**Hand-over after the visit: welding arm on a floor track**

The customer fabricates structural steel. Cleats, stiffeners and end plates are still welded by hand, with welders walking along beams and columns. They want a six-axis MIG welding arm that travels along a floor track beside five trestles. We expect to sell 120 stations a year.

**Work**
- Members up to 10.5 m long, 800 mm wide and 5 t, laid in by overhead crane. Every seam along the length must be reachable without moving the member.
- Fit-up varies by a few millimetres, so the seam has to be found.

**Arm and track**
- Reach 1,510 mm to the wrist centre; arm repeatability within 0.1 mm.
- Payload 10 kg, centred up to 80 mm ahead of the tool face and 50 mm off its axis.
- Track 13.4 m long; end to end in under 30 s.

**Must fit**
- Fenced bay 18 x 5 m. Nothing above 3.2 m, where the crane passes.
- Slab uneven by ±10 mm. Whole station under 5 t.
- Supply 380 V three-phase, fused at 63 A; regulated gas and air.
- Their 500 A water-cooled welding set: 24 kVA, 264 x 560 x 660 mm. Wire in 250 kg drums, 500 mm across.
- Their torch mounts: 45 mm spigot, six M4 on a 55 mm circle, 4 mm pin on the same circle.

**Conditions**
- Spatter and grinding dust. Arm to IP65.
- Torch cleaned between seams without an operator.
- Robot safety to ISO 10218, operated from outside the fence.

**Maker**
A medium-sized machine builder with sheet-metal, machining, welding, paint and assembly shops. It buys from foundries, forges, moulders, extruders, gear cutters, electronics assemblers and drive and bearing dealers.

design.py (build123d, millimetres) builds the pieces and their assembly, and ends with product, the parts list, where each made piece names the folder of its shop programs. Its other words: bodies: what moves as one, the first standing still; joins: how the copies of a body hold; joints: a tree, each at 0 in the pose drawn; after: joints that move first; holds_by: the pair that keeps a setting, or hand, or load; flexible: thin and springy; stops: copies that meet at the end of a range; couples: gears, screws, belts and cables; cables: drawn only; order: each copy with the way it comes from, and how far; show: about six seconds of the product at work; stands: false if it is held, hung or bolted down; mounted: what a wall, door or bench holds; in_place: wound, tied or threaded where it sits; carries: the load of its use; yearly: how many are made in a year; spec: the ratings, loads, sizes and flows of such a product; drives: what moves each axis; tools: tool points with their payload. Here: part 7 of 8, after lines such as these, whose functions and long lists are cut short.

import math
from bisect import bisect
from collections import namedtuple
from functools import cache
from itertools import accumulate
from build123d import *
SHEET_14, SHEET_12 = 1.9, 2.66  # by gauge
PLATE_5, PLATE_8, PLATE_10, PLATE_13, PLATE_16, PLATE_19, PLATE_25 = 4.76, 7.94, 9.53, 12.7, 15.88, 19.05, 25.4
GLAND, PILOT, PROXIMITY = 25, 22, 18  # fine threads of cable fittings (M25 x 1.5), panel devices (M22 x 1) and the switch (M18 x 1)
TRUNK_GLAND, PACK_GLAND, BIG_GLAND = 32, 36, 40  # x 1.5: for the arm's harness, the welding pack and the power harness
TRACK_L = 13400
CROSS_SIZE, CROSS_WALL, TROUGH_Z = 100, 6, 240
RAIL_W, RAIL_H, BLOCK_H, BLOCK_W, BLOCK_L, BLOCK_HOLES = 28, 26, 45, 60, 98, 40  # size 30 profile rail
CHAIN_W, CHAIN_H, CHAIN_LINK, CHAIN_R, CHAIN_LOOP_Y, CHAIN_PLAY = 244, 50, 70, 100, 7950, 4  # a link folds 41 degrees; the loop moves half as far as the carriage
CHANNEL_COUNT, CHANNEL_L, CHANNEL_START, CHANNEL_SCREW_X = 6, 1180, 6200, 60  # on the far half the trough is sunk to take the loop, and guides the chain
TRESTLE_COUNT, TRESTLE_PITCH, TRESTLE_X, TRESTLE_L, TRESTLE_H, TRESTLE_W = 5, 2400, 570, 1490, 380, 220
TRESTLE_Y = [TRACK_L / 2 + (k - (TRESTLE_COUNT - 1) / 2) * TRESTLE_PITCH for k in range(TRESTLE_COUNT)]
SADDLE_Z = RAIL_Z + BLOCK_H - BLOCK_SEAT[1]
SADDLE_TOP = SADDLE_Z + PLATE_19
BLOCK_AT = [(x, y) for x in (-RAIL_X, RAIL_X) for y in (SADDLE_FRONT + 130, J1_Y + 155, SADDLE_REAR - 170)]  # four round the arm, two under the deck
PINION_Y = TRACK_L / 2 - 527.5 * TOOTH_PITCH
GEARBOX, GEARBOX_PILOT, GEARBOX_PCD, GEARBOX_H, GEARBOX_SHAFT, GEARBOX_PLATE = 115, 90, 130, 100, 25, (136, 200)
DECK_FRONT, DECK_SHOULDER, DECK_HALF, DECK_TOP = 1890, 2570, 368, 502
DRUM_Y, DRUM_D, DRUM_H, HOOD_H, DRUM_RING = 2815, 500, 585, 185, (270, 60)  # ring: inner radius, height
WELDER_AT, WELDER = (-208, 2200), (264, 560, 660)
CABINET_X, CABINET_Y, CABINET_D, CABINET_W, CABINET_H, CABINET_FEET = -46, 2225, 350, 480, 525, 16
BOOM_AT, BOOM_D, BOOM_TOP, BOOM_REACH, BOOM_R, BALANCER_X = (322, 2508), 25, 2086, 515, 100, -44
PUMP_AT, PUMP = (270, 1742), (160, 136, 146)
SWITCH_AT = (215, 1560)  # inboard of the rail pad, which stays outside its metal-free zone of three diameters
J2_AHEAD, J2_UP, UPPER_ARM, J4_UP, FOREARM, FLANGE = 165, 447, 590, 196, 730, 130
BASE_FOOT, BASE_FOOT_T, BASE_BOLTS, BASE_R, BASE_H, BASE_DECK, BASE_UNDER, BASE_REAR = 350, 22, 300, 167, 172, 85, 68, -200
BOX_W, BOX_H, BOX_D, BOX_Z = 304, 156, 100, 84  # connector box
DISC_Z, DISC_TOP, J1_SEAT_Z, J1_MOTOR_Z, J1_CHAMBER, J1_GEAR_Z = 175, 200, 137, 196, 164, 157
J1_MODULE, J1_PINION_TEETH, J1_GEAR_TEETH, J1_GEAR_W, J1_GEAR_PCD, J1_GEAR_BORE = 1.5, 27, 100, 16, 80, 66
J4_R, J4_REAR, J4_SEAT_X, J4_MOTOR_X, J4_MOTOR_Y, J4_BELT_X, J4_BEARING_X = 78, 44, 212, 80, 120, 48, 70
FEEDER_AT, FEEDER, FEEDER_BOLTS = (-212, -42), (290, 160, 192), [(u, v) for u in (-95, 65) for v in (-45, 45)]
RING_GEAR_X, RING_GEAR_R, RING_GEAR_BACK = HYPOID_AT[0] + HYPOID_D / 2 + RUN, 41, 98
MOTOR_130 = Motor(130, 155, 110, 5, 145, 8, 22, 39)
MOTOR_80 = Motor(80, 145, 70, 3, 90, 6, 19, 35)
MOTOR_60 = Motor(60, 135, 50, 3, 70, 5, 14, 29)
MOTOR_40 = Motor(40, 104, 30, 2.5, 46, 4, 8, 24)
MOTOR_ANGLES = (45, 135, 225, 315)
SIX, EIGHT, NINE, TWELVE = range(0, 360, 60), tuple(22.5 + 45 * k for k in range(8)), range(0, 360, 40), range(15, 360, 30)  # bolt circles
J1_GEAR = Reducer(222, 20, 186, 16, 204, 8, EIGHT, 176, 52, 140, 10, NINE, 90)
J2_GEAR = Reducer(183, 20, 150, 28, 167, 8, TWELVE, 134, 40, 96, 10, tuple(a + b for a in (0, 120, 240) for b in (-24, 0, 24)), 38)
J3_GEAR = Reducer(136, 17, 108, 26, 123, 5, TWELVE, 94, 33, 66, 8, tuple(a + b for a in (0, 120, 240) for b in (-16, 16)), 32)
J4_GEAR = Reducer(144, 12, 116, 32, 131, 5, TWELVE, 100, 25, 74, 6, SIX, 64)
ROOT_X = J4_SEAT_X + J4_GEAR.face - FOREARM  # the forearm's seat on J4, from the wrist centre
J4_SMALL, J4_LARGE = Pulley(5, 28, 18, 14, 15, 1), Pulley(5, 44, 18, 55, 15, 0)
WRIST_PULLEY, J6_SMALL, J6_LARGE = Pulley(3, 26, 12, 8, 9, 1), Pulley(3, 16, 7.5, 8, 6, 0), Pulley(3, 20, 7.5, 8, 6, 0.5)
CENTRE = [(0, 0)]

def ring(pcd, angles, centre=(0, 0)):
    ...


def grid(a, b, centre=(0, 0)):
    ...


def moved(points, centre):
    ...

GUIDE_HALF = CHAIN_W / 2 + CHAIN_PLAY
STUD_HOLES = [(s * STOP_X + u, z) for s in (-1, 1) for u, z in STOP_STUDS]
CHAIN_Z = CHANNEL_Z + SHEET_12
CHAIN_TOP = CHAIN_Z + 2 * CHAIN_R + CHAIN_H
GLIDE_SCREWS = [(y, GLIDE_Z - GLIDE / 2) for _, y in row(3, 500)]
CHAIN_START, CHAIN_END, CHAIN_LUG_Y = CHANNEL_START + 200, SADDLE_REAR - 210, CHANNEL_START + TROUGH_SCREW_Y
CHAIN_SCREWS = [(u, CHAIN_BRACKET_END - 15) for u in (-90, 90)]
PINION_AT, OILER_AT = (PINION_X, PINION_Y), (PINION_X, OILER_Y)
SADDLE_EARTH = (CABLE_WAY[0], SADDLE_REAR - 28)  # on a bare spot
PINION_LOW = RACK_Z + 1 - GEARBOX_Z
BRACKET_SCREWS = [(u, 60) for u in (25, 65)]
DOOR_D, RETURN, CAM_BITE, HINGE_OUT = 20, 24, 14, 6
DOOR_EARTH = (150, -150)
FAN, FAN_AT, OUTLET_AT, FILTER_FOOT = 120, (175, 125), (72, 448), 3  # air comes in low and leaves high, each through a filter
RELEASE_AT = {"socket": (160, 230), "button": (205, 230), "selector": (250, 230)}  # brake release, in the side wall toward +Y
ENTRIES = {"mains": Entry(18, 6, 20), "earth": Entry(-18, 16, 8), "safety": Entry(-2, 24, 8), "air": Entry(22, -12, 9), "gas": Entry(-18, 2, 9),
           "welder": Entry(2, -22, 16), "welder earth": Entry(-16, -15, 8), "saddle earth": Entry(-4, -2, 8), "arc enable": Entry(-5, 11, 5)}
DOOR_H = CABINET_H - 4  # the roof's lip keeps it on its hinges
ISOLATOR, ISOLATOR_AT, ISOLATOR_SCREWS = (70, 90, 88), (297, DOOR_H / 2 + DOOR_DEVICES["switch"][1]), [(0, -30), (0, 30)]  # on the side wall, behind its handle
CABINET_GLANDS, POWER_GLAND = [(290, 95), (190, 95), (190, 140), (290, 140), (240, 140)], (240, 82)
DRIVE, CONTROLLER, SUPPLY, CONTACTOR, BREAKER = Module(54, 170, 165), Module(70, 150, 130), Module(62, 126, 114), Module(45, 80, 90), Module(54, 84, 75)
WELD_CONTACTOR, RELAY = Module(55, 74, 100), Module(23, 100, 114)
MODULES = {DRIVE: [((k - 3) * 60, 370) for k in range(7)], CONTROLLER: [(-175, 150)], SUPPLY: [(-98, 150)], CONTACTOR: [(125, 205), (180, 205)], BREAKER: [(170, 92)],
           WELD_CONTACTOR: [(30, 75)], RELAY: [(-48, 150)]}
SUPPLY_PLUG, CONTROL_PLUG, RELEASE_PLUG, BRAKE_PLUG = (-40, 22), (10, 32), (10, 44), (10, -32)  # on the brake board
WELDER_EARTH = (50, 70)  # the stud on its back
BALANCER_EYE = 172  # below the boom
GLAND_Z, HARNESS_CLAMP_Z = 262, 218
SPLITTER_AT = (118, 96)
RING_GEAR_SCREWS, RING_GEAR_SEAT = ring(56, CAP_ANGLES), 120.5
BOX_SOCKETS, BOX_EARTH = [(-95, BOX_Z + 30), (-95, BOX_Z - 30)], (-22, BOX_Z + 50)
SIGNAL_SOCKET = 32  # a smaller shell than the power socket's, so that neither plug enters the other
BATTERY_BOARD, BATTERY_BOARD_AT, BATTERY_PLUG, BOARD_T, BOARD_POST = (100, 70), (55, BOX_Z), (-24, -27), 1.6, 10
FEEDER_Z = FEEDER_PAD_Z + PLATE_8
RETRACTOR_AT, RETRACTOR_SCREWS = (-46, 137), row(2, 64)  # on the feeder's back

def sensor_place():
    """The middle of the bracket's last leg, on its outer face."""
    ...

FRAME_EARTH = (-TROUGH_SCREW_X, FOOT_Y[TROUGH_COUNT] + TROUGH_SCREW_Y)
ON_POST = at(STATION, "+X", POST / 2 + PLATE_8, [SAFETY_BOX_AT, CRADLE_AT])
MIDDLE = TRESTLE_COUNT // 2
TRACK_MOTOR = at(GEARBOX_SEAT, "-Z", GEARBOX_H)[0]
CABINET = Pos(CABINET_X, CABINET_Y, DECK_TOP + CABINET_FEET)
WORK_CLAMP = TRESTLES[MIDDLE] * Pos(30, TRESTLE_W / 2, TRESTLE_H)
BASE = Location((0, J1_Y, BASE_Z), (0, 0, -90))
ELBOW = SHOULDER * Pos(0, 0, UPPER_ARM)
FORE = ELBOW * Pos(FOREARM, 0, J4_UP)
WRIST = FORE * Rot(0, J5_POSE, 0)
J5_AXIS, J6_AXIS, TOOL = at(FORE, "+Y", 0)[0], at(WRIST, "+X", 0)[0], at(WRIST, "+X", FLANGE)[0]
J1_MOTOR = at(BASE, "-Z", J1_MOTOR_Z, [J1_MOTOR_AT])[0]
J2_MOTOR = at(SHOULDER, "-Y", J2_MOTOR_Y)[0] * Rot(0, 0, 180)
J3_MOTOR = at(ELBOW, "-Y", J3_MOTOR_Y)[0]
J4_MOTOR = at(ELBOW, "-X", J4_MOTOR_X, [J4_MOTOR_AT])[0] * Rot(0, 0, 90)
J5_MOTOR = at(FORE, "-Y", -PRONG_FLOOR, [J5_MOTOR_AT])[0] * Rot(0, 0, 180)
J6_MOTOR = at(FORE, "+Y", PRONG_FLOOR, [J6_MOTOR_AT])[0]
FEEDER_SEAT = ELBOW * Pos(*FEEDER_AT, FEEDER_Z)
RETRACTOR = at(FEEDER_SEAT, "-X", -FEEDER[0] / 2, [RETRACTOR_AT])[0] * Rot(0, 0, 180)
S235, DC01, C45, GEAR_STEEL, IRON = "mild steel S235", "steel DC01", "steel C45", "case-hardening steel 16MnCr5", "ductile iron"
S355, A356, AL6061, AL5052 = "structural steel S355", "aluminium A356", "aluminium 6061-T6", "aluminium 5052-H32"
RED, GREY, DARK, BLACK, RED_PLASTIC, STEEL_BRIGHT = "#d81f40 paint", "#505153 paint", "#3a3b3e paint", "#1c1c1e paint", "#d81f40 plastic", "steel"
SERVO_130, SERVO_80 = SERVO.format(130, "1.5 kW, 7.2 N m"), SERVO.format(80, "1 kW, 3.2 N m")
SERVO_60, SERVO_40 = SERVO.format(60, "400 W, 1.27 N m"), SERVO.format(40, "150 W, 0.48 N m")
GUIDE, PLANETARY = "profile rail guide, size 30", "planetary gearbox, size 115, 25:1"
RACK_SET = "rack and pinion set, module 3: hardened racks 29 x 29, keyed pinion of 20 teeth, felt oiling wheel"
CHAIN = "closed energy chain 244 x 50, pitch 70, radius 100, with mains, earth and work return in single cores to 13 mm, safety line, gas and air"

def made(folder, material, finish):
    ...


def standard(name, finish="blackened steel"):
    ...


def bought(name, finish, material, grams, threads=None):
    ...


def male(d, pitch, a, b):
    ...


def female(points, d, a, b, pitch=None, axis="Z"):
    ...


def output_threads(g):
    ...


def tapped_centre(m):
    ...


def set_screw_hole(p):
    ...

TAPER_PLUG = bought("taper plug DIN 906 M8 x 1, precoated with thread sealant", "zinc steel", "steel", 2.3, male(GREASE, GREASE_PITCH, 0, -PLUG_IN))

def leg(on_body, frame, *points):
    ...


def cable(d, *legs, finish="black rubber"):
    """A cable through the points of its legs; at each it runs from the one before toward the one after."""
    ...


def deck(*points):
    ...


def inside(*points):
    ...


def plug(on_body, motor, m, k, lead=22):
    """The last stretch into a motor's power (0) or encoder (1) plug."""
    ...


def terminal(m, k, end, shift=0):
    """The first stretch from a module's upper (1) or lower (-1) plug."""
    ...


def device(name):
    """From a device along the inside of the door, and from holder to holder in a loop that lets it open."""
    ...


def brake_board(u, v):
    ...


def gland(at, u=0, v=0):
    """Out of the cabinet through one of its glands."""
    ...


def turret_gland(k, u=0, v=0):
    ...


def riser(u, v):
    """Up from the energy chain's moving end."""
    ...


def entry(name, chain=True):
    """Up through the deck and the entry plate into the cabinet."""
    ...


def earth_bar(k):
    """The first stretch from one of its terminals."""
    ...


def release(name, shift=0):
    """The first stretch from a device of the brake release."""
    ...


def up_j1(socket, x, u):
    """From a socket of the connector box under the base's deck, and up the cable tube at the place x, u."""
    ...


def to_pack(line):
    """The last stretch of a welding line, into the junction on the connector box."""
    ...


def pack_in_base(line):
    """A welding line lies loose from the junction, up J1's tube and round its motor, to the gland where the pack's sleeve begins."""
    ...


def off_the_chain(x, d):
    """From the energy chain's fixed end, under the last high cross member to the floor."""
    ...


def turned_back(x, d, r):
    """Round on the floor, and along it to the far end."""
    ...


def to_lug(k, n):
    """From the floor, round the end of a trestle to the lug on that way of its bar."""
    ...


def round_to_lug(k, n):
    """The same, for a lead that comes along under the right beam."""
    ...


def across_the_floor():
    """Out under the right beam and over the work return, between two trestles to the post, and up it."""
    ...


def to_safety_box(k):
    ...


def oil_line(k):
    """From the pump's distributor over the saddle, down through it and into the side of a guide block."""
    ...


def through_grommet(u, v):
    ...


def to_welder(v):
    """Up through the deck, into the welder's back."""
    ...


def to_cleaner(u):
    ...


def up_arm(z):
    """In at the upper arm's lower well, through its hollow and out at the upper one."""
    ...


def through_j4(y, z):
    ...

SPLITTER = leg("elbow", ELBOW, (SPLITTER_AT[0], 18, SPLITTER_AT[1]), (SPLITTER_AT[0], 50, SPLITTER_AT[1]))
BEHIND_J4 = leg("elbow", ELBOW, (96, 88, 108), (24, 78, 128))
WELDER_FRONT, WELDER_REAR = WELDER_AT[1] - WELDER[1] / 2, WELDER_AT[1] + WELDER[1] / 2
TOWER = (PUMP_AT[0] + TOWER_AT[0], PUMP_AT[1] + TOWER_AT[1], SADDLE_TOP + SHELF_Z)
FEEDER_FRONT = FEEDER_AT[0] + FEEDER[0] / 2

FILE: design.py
BLACK_HOSE, BLUE, RED_HOSE, EARTH, THIN = "black rubber", "#2a62c9 rubber", "#c0281e rubber", "#6da84a rubber", 5
# The seam sensor's supply and data leads run in one sleeve from the feeder, over the forearm, to just short of their plugs. A loop on the
# feeder's dark side gives 380 through the guide on the elbow, where J4 to J6 together ask for 300
LOOP_AT, LOOP_R, LOOP_Y = (-260, FEEDER_Z + RETRACTOR_AT[1]), 45, FEEDER_AT[1] - FEEDER[1] / 2 - 12
SPARE_LOOP = [(-100, LOOP_Y, LOOP_AT[1] - LOOP_R), *((x, LOOP_Y, z) for x, z in ring(2 * LOOP_R, range(270, 89, -45), LOOP_AT)), (-100, LOOP_Y, LOOP_AT[1] + LOOP_R)]
SENSOR_SLEEVE = (leg("elbow", ELBOW, (FEEDER_FRONT, -40, 206), (FEEDER_FRONT + 8, -40, 205), (-25, -54, 202), (-12, -87, 198), (-25, -120, 194), (-58, LOOP_Y, 191), *SPARE_LOOP,
                     (-30, -124, 266), (25, -92, 256), (70, -44, 268), (108, -14, 294), (150, 0, J4_UP + J4_R + 36), (202, 0, J4_UP + J4_R + 36))
                 + leg("forearm", FORE, (-380, 0, 108), (-180, 0, 88), (-20, 0, 66))
                 + leg("wrist", WRIST, (20, 0, 68), (84, 0, 94)) + leg("flange", TOOL * sensor_place(), (0, -120, 12), (0, -96, 12)))
SMALL_WAY, SIGNAL_WAY, TRACK_WAY, GAS_WAY, AIR_WAY = CABINET_GLANDS
FROM_ISOLATOR = inside(*[(ISOLATOR_AT[0], ISOLATOR[2] + SHEET_14 - CABINET_W / 2 + y, ISOLATOR_AT[1] + 25) for y in (0, 40)])
Line = namedtuple("Line", "d packed in_tube level finish")  # a welding line: its place in the pack's sleeve, in J1's tube, and its height beside J1's motor
CURRENT, GAS, CONTROL = Line(18, (0, 5.5), (0, 15), 272, BLACK_HOSE), Line(9, (0, -9), (-14.5, 12), 238, BLUE), Line(6, (12, 1), (-7, 2), 257, BLACK_HOSE)
COOLANT = [Line(7, (-9, -6.5), (13.5, 12), 228, BLUE), Line(7, (9, -6.5), (7, 2), 248, RED_HOSE)]
MAINS_D, PACK_D, CONDUIT_D = ENTRIES["mains"].d, 30, 22

# Rails: 380 V three-phase and earth (16 mm2) come through the energy chain, fused by the site with 63 A, to the isolator. Behind it
# lie the welder (36 A), through its own contactor, and the 20 A breaker; behind the breaker the 24 V 20 A supply and, through two
# contactors in series, seven servo drives (5.4 A rated, 17 A peak each).
# Motors: drive 1 feeds the track motor (3 A, peak 9), drives 2 and 3 feed J1 and J2 (4.6 A, peak 14) on 1.5 mm2 cores; drives 4 to 7
# feed J3 (3 A, peak 9), J4 (1.4 A, peak 4), J5 and J6 (0.6 A, peak 2) on 0.75 mm2. The arm's go by the power harness and socket;
# each drive reads its encoder by the signal harness and socket, and drive 1 by a lead of its own.
# Brakes: 24 V, 3.4 A in all. It reaches the brake board through the fourth poles of both contactors and the safety relay, so that a
# stop sets the brakes whatever a transistor does; suppressor diodes let the coils fall off at once. Six outputs go by the power harness,
# the seventh to the track motor. The arm's encoders keep their turns on the 4.5 V cells of the battery board, the track's on the cell in its drive.
# Brake release without drive power: 24 V from ahead of the contactors, or from a battery in the socket, passes the hold-to-run button and
# the key selector to a plug of its own on the board, and opens the one brake that is chosen (0.8 A at most). The arm is slung first.
# On 24 V, which no stop cuts: the controller (30 W), the drives' control side (84 W), the coils of contactors and relay, the fan, the lamp,
# the signal tower, the oil pump, the torch cleaner and the control station with the pendant (15 W). The welder supplies the feeder (100 W)
# and the seam sensor (8 W) by the welding pack.
# Safety: all inputs go on two channels to the controller's safety module, which watches the mirror contacts. A protective stop (the
# pendant's enabling switch, the site's fence, the overtravel switch) halts the axes and drops only the safety relay: torque, the brakes'
# 24 V and the welder's arc enable go; welder, cooler, wire inching, sensor, bus and encoders stay on. An emergency stop (door, control
# station, pendant) drops the three contactors as well. With the station's override key and the enabling switch held, the module lets the
# track be jogged off a flag, slowly and only away from that end. Station, pendant and fence come by the safety line in the chain.
# Earth: each lead has its own terminal on the earth bar; incomer, welder and carriage are on 16 mm2. The zinc-plated panel earths the
# drives and, by its studs, the cabinet; each motor lead has an earth core.
# Welding current, on 95 mm2: welder, junction, pack, feeder, torch; back by the work, the bare top of any trestle or the clamp, the
# lugs and the chain. The site regulates gas and air; the gas valve is in the feeder. Coolant goes to the torch and back inside the
# pack and the torch cable. A sleeve with its lines is drawn as one strand, the pendant's lead
# without its coil, and lines that cross J4 to J6 outside as they lie at rest
CABLES = [
    # the site's mains, gas and air; the safety line and the pendant
    *[cable(d, turned_back(x, d, r), leg("track", Pos(), (x + 2 * r, TRACK_L, d / 2 + 1)), finish=finish) for x, d, r, finish in ((-20, MAINS_D, -70, BLACK_HOSE), (0, 9, -92, BLUE), (14, 9, -106, BLACK_HOSE))],
    cable(8, turned_back(100, 8, 50)[:-2], across_the_floor(), to_safety_box(0)),
    cable(8, entry("safety"), inside((170, 120, 110), (212, -60, 60), (205, -150, 100)), terminal(CONTROLLER, 0, -1)[::-1]),
    cable(8, leg("track", ON_POST[1], (0, -20, 30), (0, -56, 32), (-20, -220, 36), (-85, -290, 40), (-150, -220, 42)), to_safety_box(2)),
    # the cabinet's own wiring
    cable(MAINS_D, entry("mains"), inside((172, 126, 100), (262, 20, 205), (295, -130, 250), (ISOLATOR_AT[0], -190, 318), (ISOLATOR_AT[0], -194, ISOLATOR_AT[1] - ISOLATOR[1] / 2))),
    cable(16, FROM_ISOLATOR, inside((290, -30, 390), (268, 10, 250), (218, 28, 136)), terminal(WELD_CONTACTOR, 0, 1)[::-1]),
    cable(9, FROM_ISOLATOR, inside((290, 60, 400), (236, 150, 260), (170, 168, 138)), terminal(BREAKER, 0, 1)[::-1]),
    cable(9, terminal(BREAKER, 0, -1), inside((150, 140, 120), (165, 128, 190)), terminal(CONTACTOR, 0, 1)[::-1]),
    cable(9, terminal(CONTACTOR, 0, -1), inside((160, 152, 185)), terminal(CONTACTOR, 1, -1)[::-1]),
    *[cable(7, terminal(CONTACTOR, 1, 1), inside((235, (u + 180) / 2, 330)), terminal(DRIVE, k, 1)[::-1]) for k, (u, _) in enumerate(MODULES[DRIVE])],
    cable(7, terminal(BREAKER, 0, -1), inside((200, 110, 90), (205, -40, 200)), terminal(SUPPLY, 0, 1)[::-1]),
    cable(4, terminal(SUPPLY, 0, -1), inside((225, 20, 60), (215, 170, 62), (FAN_AT[0] + 40, CABINET_W / 2 - SHEET_14 - 25, FAN_AT[1] - 55))),
    cable(THIN, terminal(SUPPLY, 0, -1), inside((178, -136, 115)), terminal(CONTROLLER, 0, -1)[::-1]),
    cable(THIN, terminal(SUPPLY, 0, -1), inside((200, -40, 150), (180, 90, 222)), terminal(CONTACTOR, 0, 1, -16)[::-1]),  # the brakes' supply
    cable(THIN, terminal(CONTACTOR, 0, -1, -16), inside((176, 140, 160)), terminal(CONTACTOR, 1, -1, -16)[::-1]),
    cable(THIN, terminal(CONTACTOR, 1, 1, -16), inside((196, 110, 236), (214, -10, 236)), terminal(RELAY, 0, 1, 4)[::-1]),
    cable(THIN, terminal(RELAY, 0, -1, 4), inside((200, -34, 150), (206, -22, 196)), brake_board(*SUPPLY_PLUG)[::-1]),
    cable(THIN, terminal(SUPPLY, 0, -1, 12), inside((236, -20, 150), (190, 150, 226)), release("socket", -5)[::-1]),  # the brake release
    *[cable(4, release(a, 5), inside(((RELEASE_AT[a][0] + RELEASE_AT[b][0]) / 2, CABINET_W / 2 - 54, RELEASE_AT[a][1])), release(b, -5)[::-1]) for a, b in (("socket", "button"), ("button", "selector"))],
    cable(6, release("selector", 5), inside((246, 110, 232), (214, 44, 228)), brake_board(*RELEASE_PLUG)[::-1]),
    cable(4, terminal(CONTROLLER, 0, -1, 20), inside((196, -104, 100)), terminal(RELAY, 0, -1, -4)[::-1]),  # the relay's coils and feedback
    cable(THIN, terminal(SUPPLY, 0, -1, -12), inside((206, -140, 170), (234, -190, 300)), terminal(DRIVE, 0, 1, -16)[::-1]),  # the drives' control supply
    cable(THIN, terminal(RELAY, 0, 1, -4), inside((212, -110, 240), (238, -160, 340)), terminal(DRIVE, 0, 1, 16)[::-1]),  # safe torque off
    *[cable(THIN, terminal(DRIVE, k, 1, 16), inside((222, u + 30, v + DRIVE.h / 4)), terminal(DRIVE, k + 1, 1, -16)[::-1]) for k, (u, v) in enumerate(MODULES[DRIVE][:-1])],  # both, from drive to drive
    cable(THIN, terminal(CONTROLLER, 0, 1), inside((215, -80, 205)), brake_board(*CONTROL_PLUG)[::-1]),
    cable(THIN, terminal(CONTROLLER, 0, 1), inside((228, -178, 260)), terminal(DRIVE, 0, -1)[::-1]),
    *[cable(4, terminal(DRIVE, k, -1, 4), inside((226, u + 30, v - DRIVE.h / 4)), terminal(DRIVE, k + 1, -1, -4)[::-1]) for k, (u, v) in enumerate(MODULES[DRIVE][:-1])],
    *[cable(4, terminal(CONTROLLER, 0, -1), inside((215, -20, 90)), terminal(m, k, -1, 16)[::-1]) for m, k in ((CONTACTOR, 0), (CONTACTOR, 1), (WELD_CONTACTOR, 0))],  # coils and mirror contacts
    *[cable(THIN, device(name), inside((232, -100, 260)), terminal(CONTROLLER, 0, 1)[::-1]) for name in ("stop", "lamp")],
    *[cable(6, terminal(DRIVE, k + 1, -1), inside((262, MODULES[DRIVE][k + 1][0] - 20, 220), (256, -120, 104)), gland(POWER_GLAND, *p)[:2]) for k, p in enumerate(ring(20, SIX))],  # motors
    *[cable(4, terminal(DRIVE, k + 1, -1, -14), inside((232, MODULES[DRIVE][k + 1][0] - 24, 240), (204, -126, 130)), gland(SIGNAL_WAY, *p)[:2]) for k, p in enumerate(ring(10, SIX))],  # encoders
    cable(7, brake_board(*BRAKE_PLUG), inside((225, -70, 100)), gland(POWER_GLAND)[:2]),
    # protective earth: to the track frame and the earth bar; from the bar to welder, carriage, door, 24 V supply and, with the power harness, the arm
    cable(8, leg("track", Pos(), (-90, CHAIN_START, CHAIN_Z + CHAIN_H / 2), (-94, CHAIN_START - 100, 180), (-110, CHANNEL_START + 20, TROUGH_Z + 18), (-146, CHANNEL_START - 44, TROUGH_Z + 22), (FRAME_EARTH[0] + 4, FRAME_EARTH[1] + 4, TROUGH_Z + 5)), finish=EARTH),
    cable(8, entry("earth"), inside((100, 128, 52)), earth_bar(0)[::-1], finish=EARTH),
    cable(8, earth_bar(1), inside((102, 110, 58)), entry("welder earth", False)[::-1], deck((30, 2345, 446), (-96, 2470, 446)), through_grommet(0, -15),
          deck(*[(WELDER_AT[0] + WELDER_EARTH[0], WELDER_REAR + out, DECK_TOP + WELDER_EARTH[1]) for out in (28, 12)]), finish=EARTH),
    cable(8, earth_bar(2), inside((112, 120, 72)), entry("saddle earth", False)[::-1], deck((84, 2400, 440), (85, 2456, SADDLE_TOP + 8), (SADDLE_EARTH[0], SADDLE_EARTH[1] - 6, SADDLE_TOP + 4)), finish=EARTH),
    cable(4, earth_bar(3), inside((240, 150, 60), (255, 85, 28), (295, 45, 45), (295, 115, 100)),  # its loop lets the door open fully
          leg("door", CABINET, *[(CABINET_D + x, DOOR_EARTH[0], DOOR_H / 2 + DOOR_EARTH[1]) for x in (-20, DOOR_D - 15)]), finish=EARTH),
    cable(4, earth_bar(4), inside((150, 80, 100), (205, -40, 56)), gland(POWER_GLAND, 0, -6)[:2], finish=EARTH),
    cable(4, earth_bar(5), inside((170, 70, 124), (196, -60, 180)), terminal(SUPPLY, 0, 1, 14)[::-1], finish=EARTH),
    cable(4, leg("carriage", BASE, (BASE_REAR - BOX_D + 26, *BOX_SOCKETS[0]), (-250, -62, BOX_Z + 32), (-250, -30, BOX_Z + 48), (BASE_REAR - BOX_D + 15, *BOX_EARTH)), finish=EARTH),
    # across the carriage: power and signal harness, track motor and brake, pump, overtravel switch, tower, cleaner and welder
    cable(24, gland(POWER_GLAND)[1:], deck((176, 1868, 602), (60, 1770, 650), (-60, 1700, 648)), leg("carriage", BASE, *[(BASE_REAR - BOX_D - out, *BOX_SOCKETS[0]) for out in (84, 52)])),
    cable(16, gland(SIGNAL_WAY)[1:], deck((120, 1866, 596), (30, 1750, 592), (-70, 1670, 580)), leg("carriage", BASE, *[(BASE_REAR - BOX_D - out, *BOX_SOCKETS[1]) for out in (74, 52)])),
    *[cable(7 - k, terminal(DRIVE, 0, -1, 4 - 8 * k), inside((240 - 8 * k, -160, 220)), gland(TRACK_WAY, *p), deck((90, 1884, 646), (-20, PINION_Y + 50, 606 + 30 * k)), plug("carriage", TRACK_MOTOR, MOTOR_80, k)) for k, p in enumerate(((-4.5, 0), (4, -2.5)))],
    cable(4, brake_board(*BRAKE_PLUG), inside((205, -80, 126)), gland(TRACK_WAY, -1.5, -6), deck((90, 1884, 638), (-20, PINION_Y + 50, 598)), plug("carriage", TRACK_MOTOR, MOTOR_80, 0)),
    cable(THIN, terminal(CONTROLLER, 0, -1), inside((260, -150, 100)), gland(SMALL_WAY, 3), deck((236, 1900, 570), (232, 1850, 490), (232, PUMP_AT[1] + PUMP[1] / 2, 470))),
    cable(THIN, terminal(CONTROLLER, 0, -1), inside((255, -150, 92)), gland(SMALL_WAY, -3), deck((190, 1880, 560), (165, 1740, 480), (185, 1600, 480), (*SWITCH_AT, SADDLE_TOP + 50), (*SWITCH_AT, SADDLE_TOP + 22))),
    cable(4, terminal(CONTROLLER, 0, -1), inside((250, -150, 104)), gland(SMALL_WAY, 0, 5), deck((262, 1890, 590), (TOWER[0], 1830, 552), (TOWER[0], TOWER[1] + PILOT / 2, TOWER[2] - 16))),
    cable(THIN, terminal(CONTROLLER, 0, -1), inside((245, -150, 86)), gland(SMALL_WAY, 0, -5), deck((180, 1880, 545), (160, 1740, 440)), to_cleaner(0)),
    cable(9, entry("air"), inside((250, 60, 70)), gland(AIR_WAY), deck((170, 1860, 560), (170, 1740, 452)), to_cleaner(8)),  # air for the reamer
    cable(4, deck((PUMP_AT[0] - PUMP[0] / 2, PUMP_AT[1] - 30, SADDLE_TOP + 30), (120, 1660, SADDLE_TOP + 6), (-100, 1560, SADDLE_TOP + 26), (*OILER_AT, SADDLE_TOP + 18), (*OILER_AT, SADDLE_TOP - 1)), finish="clear"),  # oil for the rack
    *[cable(4, oil_line(k), finish="clear") for k in range(len(BLOCK_AT))],
    cable(6, terminal(CONTROLLER, 0, -1), inside((200, -120, 96), (232, -120, 130), (204, -150, 146)), gland(TRACK_WAY, 2.5, 4.5), deck((60, 1880, 706), (-150, 1850, 760), (WELDER_AT[0], 1872, DECK_TOP + 270), (WELDER_AT[0], WELDER_FRONT - 12, DECK_TOP + 270))),
    # through the arm
    cable(4, leg("carriage", BASE, (BASE_REAR - BOX_D + BOARD_POST + BOARD_T + 1, *moved([BATTERY_PLUG], BATTERY_BOARD_AT)[0]), (-258, 24, BOX_Z - 36), (-244, -30, BOX_Z - 44), (-256, -66, BOX_Z - 36), (BASE_REAR - BOX_D + 26, *BOX_SOCKETS[1]))),
    *[cable(7, up_j1(BOX_SOCKETS[k], 18, u), leg("turret", BASE, (19, u, 268 + 36 * k)), plug("turret", J1_MOTOR, MOTOR_130, k, 16)) for k, u in ((0, -4), (1, 4))],
    *[cable(7, up_j1(BOX_SOCKETS[k], -19, u), leg("turret", BASE, (-14, 50 + 10 * k, 276)), turret_gland(2, 0, 8 * k - 4), leg("turret", BASE, (10, 110 + 30 * k, 444)), plug("turret", J2_MOTOR, MOTOR_130, k)) for k, u in ((0, -4), (1, 4))],
    *[cable(d, up_j1(BOX_SOCKETS[k], 0, u), leg("turret", BASE, (4, u + 8, z - 26), (2, 40, z + 10), (-30, 86, z + 16), (-96, 90, z + 12), (-158, 64, z), (-188, 16, z - 10), (-194, -30, GLAND_Z + v + 2)), turret_gland(1, 0, v)[:1]) for k, d, u, z, v in ((0, 13, -17, 288, -4), (1, 8, -6, 299, 6.5))],  # power and signal of J3 to J6
    cable(CONDUIT_D, turret_gland(1), leg("turret", BASE, (-172, -176, 280), (-80, -196, 330)), up_arm(-15), leg("elbow", ELBOW, (50, -186, 56), (106, -134, 90), (*SPLITTER_AT[:1], -60, SPLITTER_AT[1]))),
    *[cable(6, SPLITTER, leg("elbow", ELBOW, (112, 110 + 30 * k, 44)), plug("elbow", J3_MOTOR, MOTOR_80, k)) for k in (0, 1)],
    *[cable(THIN, SPLITTER, leg("elbow", ELBOW, (144 + 26 * k, 96, 106)), plug("elbow", J4_MOTOR, MOTOR_60, k)) for k in (0, 1)],
    *[cable(4, SPLITTER, BEHIND_J4, leg("elbow", ELBOW, (-10, 40, 178)), through_j4(y, z), leg("forearm", FORE, (ROOT_X + 32, y + 12 * k, 26)), plug("forearm", J5_MOTOR, MOTOR_40, k, 9)) for k, y, z in ((0, 5, 14), (1, 11, 10))],
    *[cable(4, SPLITTER, BEHIND_J4, leg("elbow", ELBOW, (-14, 34, 170)), through_j4(y, z), leg("forearm", FORE, (-400, y - 10, 2), (-326, y - 10, 4), (-308, y - 8 - 10 * k, 22)), plug("forearm", J6_MOTOR, MOTOR_40, k, 10)) for k, y, z in ((0, -14, 4), (1, -14, -3))],
    # welding: mains and work return; current, control, gas and coolant to the junction; the pack, filler conduit, torch and sensor
    cable(16, terminal(WELD_CONTACTOR, 0, -1), inside((205, 46, 70), (208, 100, 140), (150, 120, 150), (132, 108, 85)), entry("welder", False)[::-1], deck((44, 2352, 430), (-80, 2456, 428)), to_welder(10)),
    cable(THIN, terminal(RELAY, 0, -1), inside((200, -10, 110), (160, 130, 96)), entry("arc enable", False)[::-1], deck((40, 2400, 440), (-110, 2490, 424)), through_grommet(0, 15),
          deck((-146, 2562, 660), (-160, 2530, 730), (-170, WELDER_REAR, 745))),
    cable(CURRENT.d, riser(-20, -8), deck((20, 2390, 462), (-106, 2456, 428)), to_welder(-10)),
    cable(CURRENT.d, off_the_chain(70, CURRENT.d), leg("track", Pos(), *[(*p, CURRENT.d / 2 + 1) for p in ring(220, range(180, 361, 45), (180, CHANNEL_START - 400))]), round_to_lug(MIDDLE, 2)),
    *[cable(CURRENT.d, to_lug(k, 1)[::-1], leg("track", Pos(), *[(x, TRESTLE_Y[k] + y, CURRENT.d / 2 + 1) for x, y in ((400, 340), (320, 520), (316, 800))]), round_to_lug(k + 1, 0)) for k in range(TRESTLE_COUNT - 1)],
    cable(CURRENT.d, to_lug(MIDDLE, 3)[:1:-1], leg("track", WORK_CLAMP, (50, -30, -168), (4, 4, -100), (0, 8, -PLATE_19 - 14))),
    cable(GAS.d, entry("gas"), inside((150, 100, 72), (280, 40, 80)), gland(GAS_WAY), deck((180, 1860, 670)), to_pack(GAS), finish=GAS.finish),
    cable(CURRENT.d, deck((WELDER_AT[0] + 58, WELDER_FRONT - 12, DECK_TOP + 270), (-144, 1860, 764), (-90, 1790, 720)), to_pack(CURRENT)),
    cable(CONTROL.d, deck((WELDER_AT[0] - 58, WELDER_FRONT - 12, DECK_TOP + 270), (-250, 1866, 766), (-120, 1800, 740)), to_pack(CONTROL)),
    *[cable(line.d, deck((WELDER_AT[0] + 58, WELDER_FRONT + 30, z), (-144, 1880, z + 4), (-70, 1810, z + 30)), to_pack(line), finish=line.finish) for z, line in zip((640, 600), COOLANT)],
    *[cable(line.d, pack_in_base(line), finish=line.finish) for line in (CURRENT, GAS, CONTROL, *COOLANT)],
    cable(PACK_D, turret_gland(0), leg("turret", BASE, (-218, -206, 276), (-110, -250, 338)), up_arm(12), leg("elbow", ELBOW, (18, -210, 62), (28, -160, 125), (4, -112, 148), (FEEDER_FRONT + 14, -64, 150))),
    cable(10, deck((0, DRUM_Y, DECK_TOP + DRUM_H + HOOD_H + 70), (-4, 2790, 1480), (-30, 2600, 1820), (BALANCER_X, BOOM_AT[1], BOOM_TOP - BALANCER_EYE), (-48, 2410, 1810), (-58, 2190, 1440), (-64, 2000, 1340), (-64, 1790, 1440)),
          leg("elbow", FEEDER_SEAT, (-270, -22, 10), (-200, -22, 50), (-FEEDER[0] / 2 - 16, -22, 52))),
    cable(20, leg("elbow", ELBOW, (FEEDER_FRONT + 22, 0, J4_UP)), through_j4(0, 0), leg("forearm", FORE, (-300, 0, 0), (-110, 0, 3), (-55, 0, 0)), leg("wrist", WRIST, (55, 0, 0)), leg("flange", WRIST, (FLANGE - 3, 0, 0))),
    cable(14, SENSOR_SLEEVE),
    cable(2, leg("elbow", RETRACTOR, (30, 0, 12), (38, 0, 10)), leg("elbow", ELBOW, (-350, LOOP_Y, LOOP_AT[1]), (LOOP_AT[0] - LOOP_R, LOOP_Y, LOOP_AT[1]))),  # the retractor's cord
    *[cable(THIN, SENSOR_SLEEVE, leg("flange", TOOL * sensor_place(), (0.8 * u, -76, 17), (u, -56, 18)), finish="#9cc43c rubber") for u in (-20, 20)],
]

product = {
    "name": "Six-axis MIG welding arm on a floor track",
    "yearly": 120,
    "pieces": {
        "Beam": made("beam", S235, GREY),
        "End beam": made("end_beam", S235, GREY),
        "Cross member": made("cross_member", S235, GREY),
        "Low member": made("low_member", S235, GREY),
        "Splice plate": made("splice_plate", S235, GREY),
        "Splice dowel": standard("ISO2338 10x30", STEEL_BRIGHT),
        "Splice bolt": standard("ISO4017 M16x50"),
        "Splice nut": standard("ISO4032 M16"),
        "Rail pad": made("rail_pad", S235, GREY),
        "End rail pad": made("end_rail_pad", S235, GREY),
        "Rack pad": made("rack_pad", S235, GREY),
        "End rack pad": made("end_rack_pad", S235, GREY),
        "Flag": made("flag", S235, GREY),
        "End plate": {**made("end_plate", S235, GREY), "threads": female(STUD_HOLES, 12, -PLATE_19, 0, axis="Y")},
        "Foot plate": made("foot_plate", S235, BLACK),
        "Gusset": made("gusset", S235, BLACK),
        "Floor plate": made("floor_plate", S235, BLACK),
        "Level jam nut": standard("ISO4035 M16"),
        "Level nut": standard("ISO4035 M16"),
        "Level washer": standard("ISO7089 M16"),
        "Level top nut": standard("ISO4032 M16"),
        "Level bolt": standard("ISO4017 M16x100"),
        "Anchor": bought("chemical anchor M16 with nut and washer", "zinc steel", "steel", 110),
        "Trough": made("trough", DC01, RED),
        "Channel": made("channel", DC01, RED),
        "Chain support": made("chain_support", DC01, RED),
        "Glide bar": bought("glide bar 20 x 20 for an energy chain, with ramped ends and threaded inserts", RED_PLASTIC, "HDPE", 450, female(GLIDE_SCREWS, 6, GUIDE_HALF - 14, GUIDE_HALF, axis="X")),
        "Glide bar screw": standard("ISO7380 M6x12"),
        "Trough screw": standard("ISO7380 M6x12"),
        "Frame earth washer": bought("toothed lock washer M6, DIN 6798", "zinc steel", "steel", 0.7),
        "Frame earth screw": standard("ISO4762 M6x8"),
        "Energy chain": bought(CHAIN, "#2c2d30 plastic", "PA6-GF30", 48000),
        "Chain bracket": bought(CHAIN, "zinc steel", "steel", 1500, female(CHAIN_SCREWS, 6, CHAIN_TOP, SADDLE_Z)),
        "Chain lug screw": standard("ISO7380 M6x16"),
        "Rack": bought(RACK_SET, "blackened steel", "steel", 10400),
        "Rack screw": standard("ISO4762 M8x35"),
        "Rail": bought(GUIDE, STEEL_BRIGHT, "steel", 11800),
        "End rail": bought(GUIDE, STEEL_BRIGHT, "steel", 12160),
        "Rail screw": standard("ISO4762 M8x25"),
        "Guide block": bought(GUIDE, STEEL_BRIGHT, "steel", 880, female(grid(BLOCK_HOLES, BLOCK_HOLES), 8, BLOCK_H - 12, BLOCK_H)),
        "Stop plate": made("stop_plate", S235, GREY),
        "Stop stud": standard("ROD M12x100"),
        "Stop nut": standard("ISO4032 M12"),
        "Buffer": bought("polyurethane buffer 36 x 60 on an M10 stud", "black plastic", "polyurethane", 90, male(10, 1.5, 0, -20)),
        "Station foot": made("station_foot", S235, GREY),
        "Station post": made("station_post", S235, GREY),
        "Station plate": made("station_plate", S235, GREY),
        "Post plug": bought("square tube plug 60 x 60 x 4", "black plastic", "LDPE", 18),
        "Safety box": bought("control station, 24 V: two-channel emergency stop, key switch for the mode, start and reset button, spring-return key for overtravel override, sockets for pendant and fence", "#d8b818 plastic", "PC", 700),
        "Pendant cradle": bought("wall cradle for a teach pendant", "black plastic", "ABS", 250),
        "Station screw": standard("ISO7380 M6x12"),
        "Pendant": bought("teach pendant, 24 V, with emergency stop, three-position enabling switch and a 20 m lead", "#2c2d30 plastic", "ABS", 1100),
        "Saddle": {**made("saddle", S235, GREY), "threads": female([SWITCH_AT], PROXIMITY, 0, PLATE_19)},
        "Pedestal": made("pedestal", S235, GREY),
        "Cleaner arm": made("cleaner_arm", S235, GREY),
        "Cleaner riser": made("cleaner_riser", S235, GREY),
        "Cleaner flange": made("cleaner_flange", S235, GREY),
        "Pedestal top": made("pedestal_top", S235, GREY),
        "Bearer": made("bearer", S235, GREY),
        "Deck": made("deck", S235, GREY),
        "Deck rail": made("deck_rail", S235, GREY),
        "Drum ring": made("drum_ring", S235, GREY),
        "Oiler axle": bought(RACK_SET, STEEL_BRIGHT, "steel", 150, male(12, 1.75, 18, 0)),
        "Oiler wheel": bought(RACK_SET, "#8a8578 plastic", "felt", 30),
        "Block screw": standard("ISO7380 M8x25"),
        "Chain end screw": standard("ISO4762 M6x25"),
        "Toothed washer": bought("toothed lock washer M8, DIN 6798", "zinc steel", "steel", 1.3),
        "Saddle earth screw": standard("ISO4762 M8x20", "zinc steel"),
        "Deck grommet": bought("open grommet for a 50 hole", "black rubber", "rubber EPDM", 10),
        "Gearbox": bought(PLANETARY, "#d9d6cc paint", "steel", 4200, female(ring(GEARBOX_PCD, MOTOR_ANGLES), 8, 0, 14) + female(ring(MOTOR_80.pcd, MOTOR_ANGLES), 6, GEARBOX_H - 13, GEARBOX_H)),

        "Gearbox output": bought(PLANETARY, STEEL_BRIGHT, "steel", 2000, female(CENTRE, 10, PINION_LOW + 0.3, PINION_LOW + 22)),
        "Gearbox input": bought(PLANETARY, STEEL_BRIGHT, "steel", 280),
        "Gearbox plate": made("gearbox_plate", S235, GREY),
        "Gearbox screw": standard("ISO4762 M8x25"),
        "Pinion": bought(RACK_SET, "blackened steel", "steel", 500),
        "Pinion washer": bought("large washer M10, ISO 7093", "zinc steel", "steel", 12),
        "Pinion screw": standard("ISO4762 M10x20"),
        "Gearbox plate washer": standard("ISO7089 M10", "zinc steel"),
        "Gearbox plate screw": standard("ISO4762 M10x30"),
        "Track stator": bought(SERVO_80, BLACK, "steel", 1800),
        "Track rotor": bought(SERVO_80, STEEL_BRIGHT, "steel", 792),
        "Track brake": bought(SERVO_80, BLACK, "steel", 792),
        "Track encoder": bought(SERVO_80, BLACK, "steel", 216),
        "Track motor screw": standard("ISO4762 M6x20"),
        "Overtravel switch": bought("flush inductive safety switch M18 x 1, 24 V, two channels", "zinc steel", "brass", 120, male(PROXIMITY, 1, 10, -30)),
        "Overtravel switch nut": bought("lock nut M18 x 1", "zinc steel", "steel", 6, female(CENTRE, PROXIMITY, 0, 5)),
        "Oil pump": bought("lubricating pump 24 V 20 W, 1.5 litres", BLACK, "ABS", 2800, female(BRACKET_SCREWS, 6, -PUMP[1] / 2, 12 - PUMP[1] / 2, axis="Y")),
        "Pump screw": standard("ISO4762 M8x20"),
        "Tower bracket": made("tower_bracket", DC01, RED),
        "Signal tower": bought("three-colour signal tower, 24 V 5 W", "white plastic", "PC", 150, male(PILOT, 1, 0, -26)),
        "Signal tower nut": bought("lock nut M22 x 1", "zinc steel", "steel", 8, female(CENTRE, PILOT, 0, 5, 1)),
        "Bracket screw": standard("ISO7380 M6x12"),
        "Guard": made("guard", DC01, GREY),
        "End guard": made("end_guard", DC01, GREY),
        "Guard screw": standard("ISO7380 M6x10"),
        "Turret": made("turret", IRON, RED),
        "J1 tube seal": bought("shaft seal 56 x 70 x 8", "black rubber", "rubber NBR", 24),
        "J1 reducer case": bought("hollow cycloidal reducer, size 50C, 32.54:1", STEEL_BRIGHT, "steel", 2600),
        "J1 reducer output": bought("hollow cycloidal reducer, size 50C, 32.54:1", STEEL_BRIGHT, "steel", 10200, output_threads(J1_GEAR)),
        "J1 reducer input": bought("hollow cycloidal reducer, size 50C, 32.54:1", STEEL_BRIGHT, "steel", 1700, female(ring(J1_GEAR_PCD, MOTOR_ANGLES), 5, J1_SEAT_Z - J1_GEAR_Z, J1_SEAT_Z - J1_GEAR_Z + 12)),
        "J1 O-ring": bought("hollow cycloidal reducer, size 50C, 32.54:1", "black rubber", "rubber NBR", 3),
        "J1 gear": made("j1_gear", GEAR_STEEL, STEEL_BRIGHT),
        "J1 gear screw": standard("ISO4762 M5x20"),
        "J1 case screw": standard("ISO4762 M8x35"),
        "Base": made("base", IRON, GREY),
        "J1 cable tube": made("j1_cable_tube", C45, "blackened steel"),
        "Deck plug": bought("blanking plug for a 6.6 hole", "black rubber", "rubber EPDM", 1),
        "J1 stop dog": made("j1_stop_dog", C45, "blackened steel"),
        "J1 crush tube": made("j1_crush_tube", AL6061, "aluminium"),
        "J1 stop rod": bought("hardened shaft 16 h6 x 300", STEEL_BRIGHT, "steel", 470),
        "J1 rod screw": standard("ISO4026 M6x6"),
        "J1 output screw": standard("ISO4762 M10x35"),
        "Base dowel": standard("ISO2338 12x36", STEEL_BRIGHT),
        "Base screw": standard("ISO4762 M16x45"),
        "Box post": bought("hexagon spacer M5 x 100, cut to length", "zinc steel", "steel", 40, male(5, 0.8, 0, -7.5) + female(CENTRE, 5, BOX_D - SHEET_14 - 10, BOX_D - SHEET_14)),
        "Connector box": made("connector_box", DC01, GREY),
        "Board standoff": standard("STANDOFF M3x10", "zinc steel"),
        "Box earth stud": standard("STUD M5x15", "zinc steel"),
        "Box earth washer": bought("toothed lock washer M5, DIN 6798", "zinc steel", "steel", 0.4),
        "Box earth nut": standard("ISO4032 M5", "zinc steel"),
        "Pack junction": bought("insulated IP65 bulkhead junction M40 of the welding pack: 500 A, gas, coolant, control", "black plastic", "brass", 550, male(BIG_GLAND, 1.5, 0, -26)),
        "Pack junction nut": bought("lock nut M40 x 1.5", "zinc steel", "steel", 18, female(CENTRE, BIG_GLAND, 0, 5, 1.5)),
        "Base socket": bought("keyed circular power connector M40, IP65, 37 poles with leading earth, socket and plug, 600 V 15 A", "zinc steel", "zinc", 380, male(BIG_GLAND, 1.5, 0, -26)),
        "Base socket nut": bought("lock nut M40 x 1.5", "zinc steel", "steel", 18, female(CENTRE, BIG_GLAND, 0, 5, 1.5)),
        "Signal socket": bought("keyed and shielded circular signal connector M32, IP65, 32 poles, socket and plug, 60 V 3 A", "zinc steel", "zinc", 220, male(SIGNAL_SOCKET, 1.5, 0, -26)),
        "Signal socket nut": bought("lock nut M32 x 1.5", "zinc steel", "steel", 12, female(CENTRE, SIGNAL_SOCKET, 0, 5, 1.5)),
        "Battery board": made("battery_board", "FR4", "green plastic"),
        "Battery board screw": standard("ISO7380 M3x6"),
        "Connector box screw": standard("ISO7380 M5x10"),
        "J1 motor O-ring": standard("ORING 110x1.5", "black rubber"),
        "J1 stator": bought(SERVO_130, BLACK, "steel", 3900),
        "J1 rotor": bought(SERVO_130, STEEL_BRIGHT, "steel", 1716),
        "J1 brake": bought(SERVO_130, BLACK, "steel", 1716),
        "J1 encoder": bought(SERVO_130, BLACK, "steel", 468),
        "J1 pinion": made("j1_pinion", GEAR_STEEL, STEEL_BRIGHT),
        "J1 pinion screw": standard("ISO4026 M5x6"),
        "J1 motor screw": standard("ISO4762 M8x22"),
        "J2 reducer case": bought("cycloidal reducer, size 60N, 141:1", RED, "steel", 2300),
        "J2 reducer output": bought("cycloidal reducer, size 60N, 141:1", STEEL_BRIGHT, "steel", 5900, output_threads(J2_GEAR)),
        "J2 reducer input": bought("cycloidal reducer, size 60N, 141:1", STEEL_BRIGHT, "steel", 700),
        "J2 O-ring": bought("cycloidal reducer, size 60N, 141:1", "black rubber", "rubber NBR", 3),
        "J2 case screw": standard("ISO4762 M8x35"),
        "J2 motor O-ring": standard("ORING 110x1.5", "black rubber"),
        "J2 stator": bought(SERVO_130, BLACK, "steel", 3900),
        "J2 rotor": bought(SERVO_130, STEEL_BRIGHT, "steel", 1716, tapped_centre(MOTOR_130)),
        "J2 brake": bought(SERVO_130, BLACK, "steel", 1716),
        "J2 encoder": bought(SERVO_130, BLACK, "steel", 468),
        "J2 input screw": standard("ISO4762 M8x80"),
        "J2 motor screw": standard("ISO4762 M8x25"),
        "Turret grease plug": TAPER_PLUG,
        "Harness clamp": bought("harness clamp 52 on a foot", "black plastic", "PA6", 35),
        "Harness clamp screw": standard("ISO4762 M5x14"),
        "Turret cover": made("turret_cover", A356, RED),
        "Harness gland": bought("conduit gland M25", "black plastic", "PA6", 25, male(GLAND, 1.5, 0, -26)),
        "Turret cover screw": standard("ISO4762 M5x16"),
        "Pack gland": bought("conduit gland M36", "black plastic", "PA6", 45, male(PACK_GLAND, 1.5, 0, -26)),
        "Conduit gland": bought("conduit gland M32", "black plastic", "PA6", 35, male(TRUNK_GLAND, 1.5, 0, -26)),
        "Upper arm": made("upper_arm", A356, RED),
        "Stop pad": bought("polyurethane stop pad 16 x 8 on an M6 stud", "black plastic", "polyurethane", 5, male(6, 1, 0, -8)),
        "J2 dowel": bought("diamond locating pin 10 x 30, hardened, shank s6, head f7", STEEL_BRIGHT, "steel", 16),
        "J2 bolt ring": made("j2_bolt_ring", C45, "blackened steel"),
        "J2 output screw": standard("ISO4762 M10x45"),
        "Elbow housing": made("elbow_housing", A356, RED),
        "J3 reducer case": bought("cycloidal reducer, size 25N, 81:1", RED, "steel", 1200),
        "J3 reducer output": bought("cycloidal reducer, size 25N, 81:1", STEEL_BRIGHT, "steel", 2250, output_threads(J3_GEAR)),
        "J3 reducer input": bought("cycloidal reducer, size 25N, 81:1", STEEL_BRIGHT, "steel", 350),
        "J3 O-ring": bought("cycloidal reducer, size 25N, 81:1", "black rubber", "rubber NBR", 3),
        "J3 case screw": standard("ISO4762 M5x30"),
        "J3 motor O-ring": standard("ORING 70x1.5", "black rubber"),
        "Elbow grease plug": TAPER_PLUG,
        "J3 stator": bought(SERVO_80, BLACK, "steel", 1800),
        "J3 rotor": bought(SERVO_80, STEEL_BRIGHT, "steel", 792, tapped_centre(MOTOR_80)),
        "J3 brake": bought(SERVO_80, BLACK, "steel", 792),
        "J3 encoder": bought(SERVO_80, BLACK, "steel", 216),
        "J3 input screw": standard("ISO4762 M6x60"),
        "J3 motor screw": standard("ISO4762 M6x20"),
        "J4 reducer case": bought("hollow strain wave reducer with crossed roller bearing, size 32, 50:1", RED, "steel", 1300),
        "J4 reducer output": bought("hollow strain wave reducer with crossed roller bearing, size 32, 50:1", STEEL_BRIGHT, "steel", 1900, output_threads(J4_GEAR)),
        "J4 reducer input": bought("hollow strain wave reducer with crossed roller bearing, size 32, 50:1", STEEL_BRIGHT, "steel", 400),
        "J4 O-ring": bought("hollow strain wave reducer with crossed roller bearing, size 32, 50:1", "black rubber", "rubber NBR", 3),
        "J4 case screw": standard("ISO4762 M5x25"),
        "J4 sleeve": made("j4_sleeve", C45, STEEL_BRIGHT),
        "J4 bearing inner ring": bought("sealed ball bearing 6811, 55 x 72 x 9", STEEL_BRIGHT, "steel", 28),
        "J4 bearing outer ring": bought("sealed ball bearing 6811, 55 x 72 x 9", STEEL_BRIGHT, "steel", 56),
        "J4 snap ring": {**bought("snap ring SW 55 for a shaft", "blackened steel", "spring steel", 5), "flexible": True},
        "J4 retainer": made("j4_retainer", DC01, "zinc steel"),
        "J4 retainer screw": standard("ISO7380 M3x8"),
        "J4 pulley": bought("timing pulley HTD 5M, 44 teeth", "aluminium", "aluminium", 50, set_screw_hole(J4_LARGE)),
        "J4 pulley screw": standard("ISO4026 M4x4"),
        "J4 motor plate": made("j4_motor_plate", AL6061, RED),
        "J4 stator": bought(SERVO_60, BLACK, "steel", 850),
        "J4 rotor": bought(SERVO_60, STEEL_BRIGHT, "steel", 374),
        "J4 brake": bought(SERVO_60, BLACK, "steel", 374),
        "J4 encoder": bought(SERVO_60, BLACK, "steel", 102),
        "J4 motor screw": standard("ISO4762 M5x14"),
        "J4 motor pulley": bought("timing pulley HTD 5M, 28 teeth", "aluminium", "aluminium", 50, set_screw_hole(J4_SMALL)),
        "J4 motor pulley screw": standard("ISO4026 M4x4"),
        "J4 plate washer": standard("ISO7089 M5", "zinc steel"),
        "J4 plate screw": standard("ISO4762 M5x16"),
        "J4 belt": bought("timing belt HTD 420-5M, 15 wide", "black rubber", "rubber CR", 12),
        "J4 cable tube": made("j4_cable_tube", AL6061, "black anodised aluminium"),
        "Rear plate": made("rear_plate", AL6061, RED),
        "Rear plate screw": standard("ISO4762 M4x16"),
        "J4 tube seal": bought("shaft seal 46 x 58 x 6", "black rubber", "rubber NBR", 15),
        "Harness splitter": bought("keyed harness splitter M25, IP65, one plug to four motors", "black plastic", "PA6", 120, male(GLAND, 1.5, 0, -26)),
        "Harness splitter nut": bought("lock nut M25 x 1.5", "zinc steel", "steel", 8, female(CENTRE, GLAND, 0, 5, 1.5)),
        "J3 dowel": bought("diamond locating pin 8 x 30, hardened, shank s6, head f7", STEEL_BRIGHT, "steel", 10),
        "J3 bolt ring": made("j3_bolt_ring", C45, "blackened steel"),
        "J3 output screw": standard("ISO4762 M8x40"),
        "Forearm": made("forearm", A356, RED),
        "Blanking plug": bought("blanking plug for a 6.6 hole", "black rubber", "rubber EPDM", 1),
        "J4 output screw": standard("ISO4762 M6x35"),
        "Wrist body": made("wrist_body", A356, RED),
        "J6 cable tube": made("j6_cable_tube", C45, "blackened steel"),
        "Pinion seal": bought("shaft seal 8 x 14 x 4", "black rubber", "rubber NBR", 1),
        "Hypoid pinion": bought("hypoid reducer set, 82 wheel, 27 offset, 1 start and 40 teeth", STEEL_BRIGHT, "steel", 60),
        "Pinion bearing inner ring": bought("angular contact ball bearing 708, 8 x 22 x 7", STEEL_BRIGHT, "steel", 4),
        "Pinion bearing outer ring": bought("angular contact ball bearing 708, 8 x 22 x 7", STEEL_BRIGHT, "steel", 8),
        "Pinion shim": bought("shim ring 17 x 21.8, chosen at assembly from 0.3 to 0.7 in steps of 0.02", STEEL_BRIGHT, "steel", 0.6),
        "Pinion cap": made("pinion_cap", DC01, RED),
        "Pinion cap screw": standard("ISO10642 M3x8"),
        "Hypoid pulley": bought("timing pulley HTD 3M, 20 teeth", "aluminium", "aluminium", 5, set_screw_hole(J6_LARGE)),
        "Hypoid pulley screw": standard("ISO4026 M3x3"),
        "Tail bearing inner ring": bought("sealed angular contact ball bearing 726, 6 x 19 x 6", STEEL_BRIGHT, "steel", 3),
        "Tail bearing outer ring": bought("sealed angular contact ball bearing 726, 6 x 19 x 6", STEEL_BRIGHT, "steel", 5),
        "Tail shim": bought("shim ring 15 x 18.8, chosen at assembly from 0.3 to 0.7 in steps of 0.02", STEEL_BRIGHT, "steel", 0.4),
        "J6 wrist belt": bought("timing belt HTD 222-3M, 6 wide", "black rubber", "rubber CR", 3),
        "Belt case": made("belt_case", AL6061, RED),
        "Idler stud": bought("smooth belt idler 14 x 7 on needle rollers", STEEL_BRIGHT, "steel", 2, female(CENTRE, 5, 0, 8.5)),
        "Idler roller": bought("smooth belt idler 14 x 7 on needle rollers", STEEL_BRIGHT, "steel", 5),
        "Idler screw": standard("ISO7380 M5x12"),
        "Belt case dowel": standard("ISO2338 3x16", STEEL_BRIGHT),
        "Belt case diamond pin": bought("diamond locating pin 3 x 16, hardened, shank s6, head f7", STEEL_BRIGHT, "steel", 0.7),
        "Belt case screw": standard("ISO4762 M4x20"),
        "J5 bearing inner ring": bought("sealed ball bearing 6806, 30 x 42 x 7", STEEL_BRIGHT, "steel", 8),
        "J5 bearing outer ring": bought("sealed ball bearing 6806, 30 x 42 x 7", STEEL_BRIGHT, "steel", 18),
        "Tool flange": made("tool_flange", C45, STEEL_BRIGHT),
        "J6 bearing inner ring": bought("crossed roller bearing 70 x 86 x 8", STEEL_BRIGHT, "steel", 35),
        "J6 bearing outer ring": bought("crossed roller bearing 70 x 86 x 8", STEEL_BRIGHT, "steel", 65),
        "Wheel shim": bought("shim ring 70.2 x 74.6, chosen at assembly from 0.3 to 0.7 in steps of 0.02", STEEL_BRIGHT, "steel", 2),
        "Hypoid wheel": bought("hypoid reducer set, 82 wheel, 27 offset, 1 start and 40 teeth", STEEL_BRIGHT, "steel", 310, female(RING_GEAR_SCREWS, 4, RING_GEAR_BACK - 9, RING_GEAR_BACK)),
        "Wheel seal": bought("shaft seal 42 x 50 x 4", "black rubber", "rubber NBR", 4),
        "Hypoid wheel screw": standard("ISO4762 M4x30"),
        "Tool pin": bought("diamond locating pin 4 x 10, hardened, shank s6, head f7", STEEL_BRIGHT, "steel", 1),
        "Nose cap": made("nose_cap", AL6061, RED),
        "Nose cap screw": standard("ISO4762 M3x16"),
        "J6 seal": bought("shaft seal 68 x 78 x 5", "black rubber", "rubber NBR", 10),
        "Wrist grease plug": TAPER_PLUG,
        "J5 reducer case": bought("flat strain wave reducer with crossed roller bearing, size 20, 80:1", STEEL_BRIGHT, "steel", 210),
        "J5 reducer output": bought("flat strain wave reducer with crossed roller bearing, size 20, 80:1", STEEL_BRIGHT, "steel", 260),
        "J5 reducer input": bought("flat strain wave reducer with crossed roller bearing, size 20, 80:1", STEEL_BRIGHT, "steel", 50),
        "J5 case screw": standard("ISO4762 M3x16"),
        "J5 output screw": standard("ISO4762 M4x20"),
        "J5 pulley": bought("timing pulley HTD 3M, 26 teeth", "aluminium", "aluminium", 10, set_screw_hole(WRIST_PULLEY)),
        "J5 pulley screw": standard("ISO4026 M3x3"),
        "Trunnion": made("trunnion", C45, "blackened steel"),
        "Inner shaft bearing inner ring": standard("BEARING 688", STEEL_BRIGHT),
        "Inner shaft bearing outer ring": standard("BEARING 688", STEEL_BRIGHT),
        "Countershaft": made("countershaft", C45, STEEL_BRIGHT),
        "Outer shaft bearing inner ring": standard("BEARING 688", STEEL_BRIGHT),
        "Outer shaft bearing outer ring": standard("BEARING 688", STEEL_BRIGHT),
        "Inner shaft pulley": bought("timing pulley HTD 3M, 16 teeth, with hub", "aluminium", "aluminium", 5, set_screw_hole(J6_SMALL)),
        "Inner shaft pulley screw": standard("ISO4026 M3x3"),
        "Key way plug": standard("ISO4026 M4x4"),
        "Trunnion screw": standard("ISO7380 M4x10"),
        "Outer shaft pulley": bought("timing pulley HTD 3M, 26 teeth", "aluminium", "aluminium", 10, set_screw_hole(WRIST_PULLEY)),
        "Outer shaft pulley screw": standard("ISO4026 M3x3"),
        "J5 motor plate": made("motor_plate", AL6061, "aluminium"),
        "J5 stator": bought(SERVO_40, BLACK, "steel", 350),
        "J5 rotor": bought(SERVO_40, STEEL_BRIGHT, "steel", 154),
        "J5 brake": bought(SERVO_40, BLACK, "steel", 154),
        "J5 encoder": bought(SERVO_40, BLACK, "steel", 42),
        "J5 motor screw": standard("ISO4762 M4x10"),
        "J5 motor pulley": bought("timing pulley HTD 3M, 26 teeth", "aluminium", "aluminium", 10, set_screw_hole(WRIST_PULLEY)),
        "J5 motor pulley screw": standard("ISO4026 M3x3"),
        "J5 plate washer": standard("ISO7089 M4", "zinc steel"),
        "J5 plate screw": standard("ISO4762 M4x12"),
        "J5 belt": bought("timing belt HTD 912-3M, 9 wide", "black rubber", "rubber CR", 12),
        "J5 side cover": made("j5_side_cover", AL6061, RED),
        "J5 cover screw": standard("ISO4762 M4x16"),
        "J6 motor plate": made("motor_plate", AL6061, "aluminium"),
        "J6 stator": bought(SERVO_40, BLACK, "steel", 350),
        "J6 rotor": bought(SERVO_40, STEEL_BRIGHT, "steel", 154),
        "J6 brake": bought(SERVO_40, BLACK, "steel", 154),
        "J6 encoder": bought(SERVO_40, BLACK, "steel", 42),
        "J6 motor screw": standard("ISO4762 M4x10"),
        "J6 motor pulley": bought("timing pulley HTD 3M, 26 teeth", "aluminium", "aluminium", 10, set_screw_hole(WRIST_PULLEY)),
        "J6 motor pulley screw": standard("ISO4026 M3x3"),
        "J6 plate washer": standard("ISO7089 M4", "zinc steel"),
        "J6 plate screw": standard("ISO4762 M4x12"),
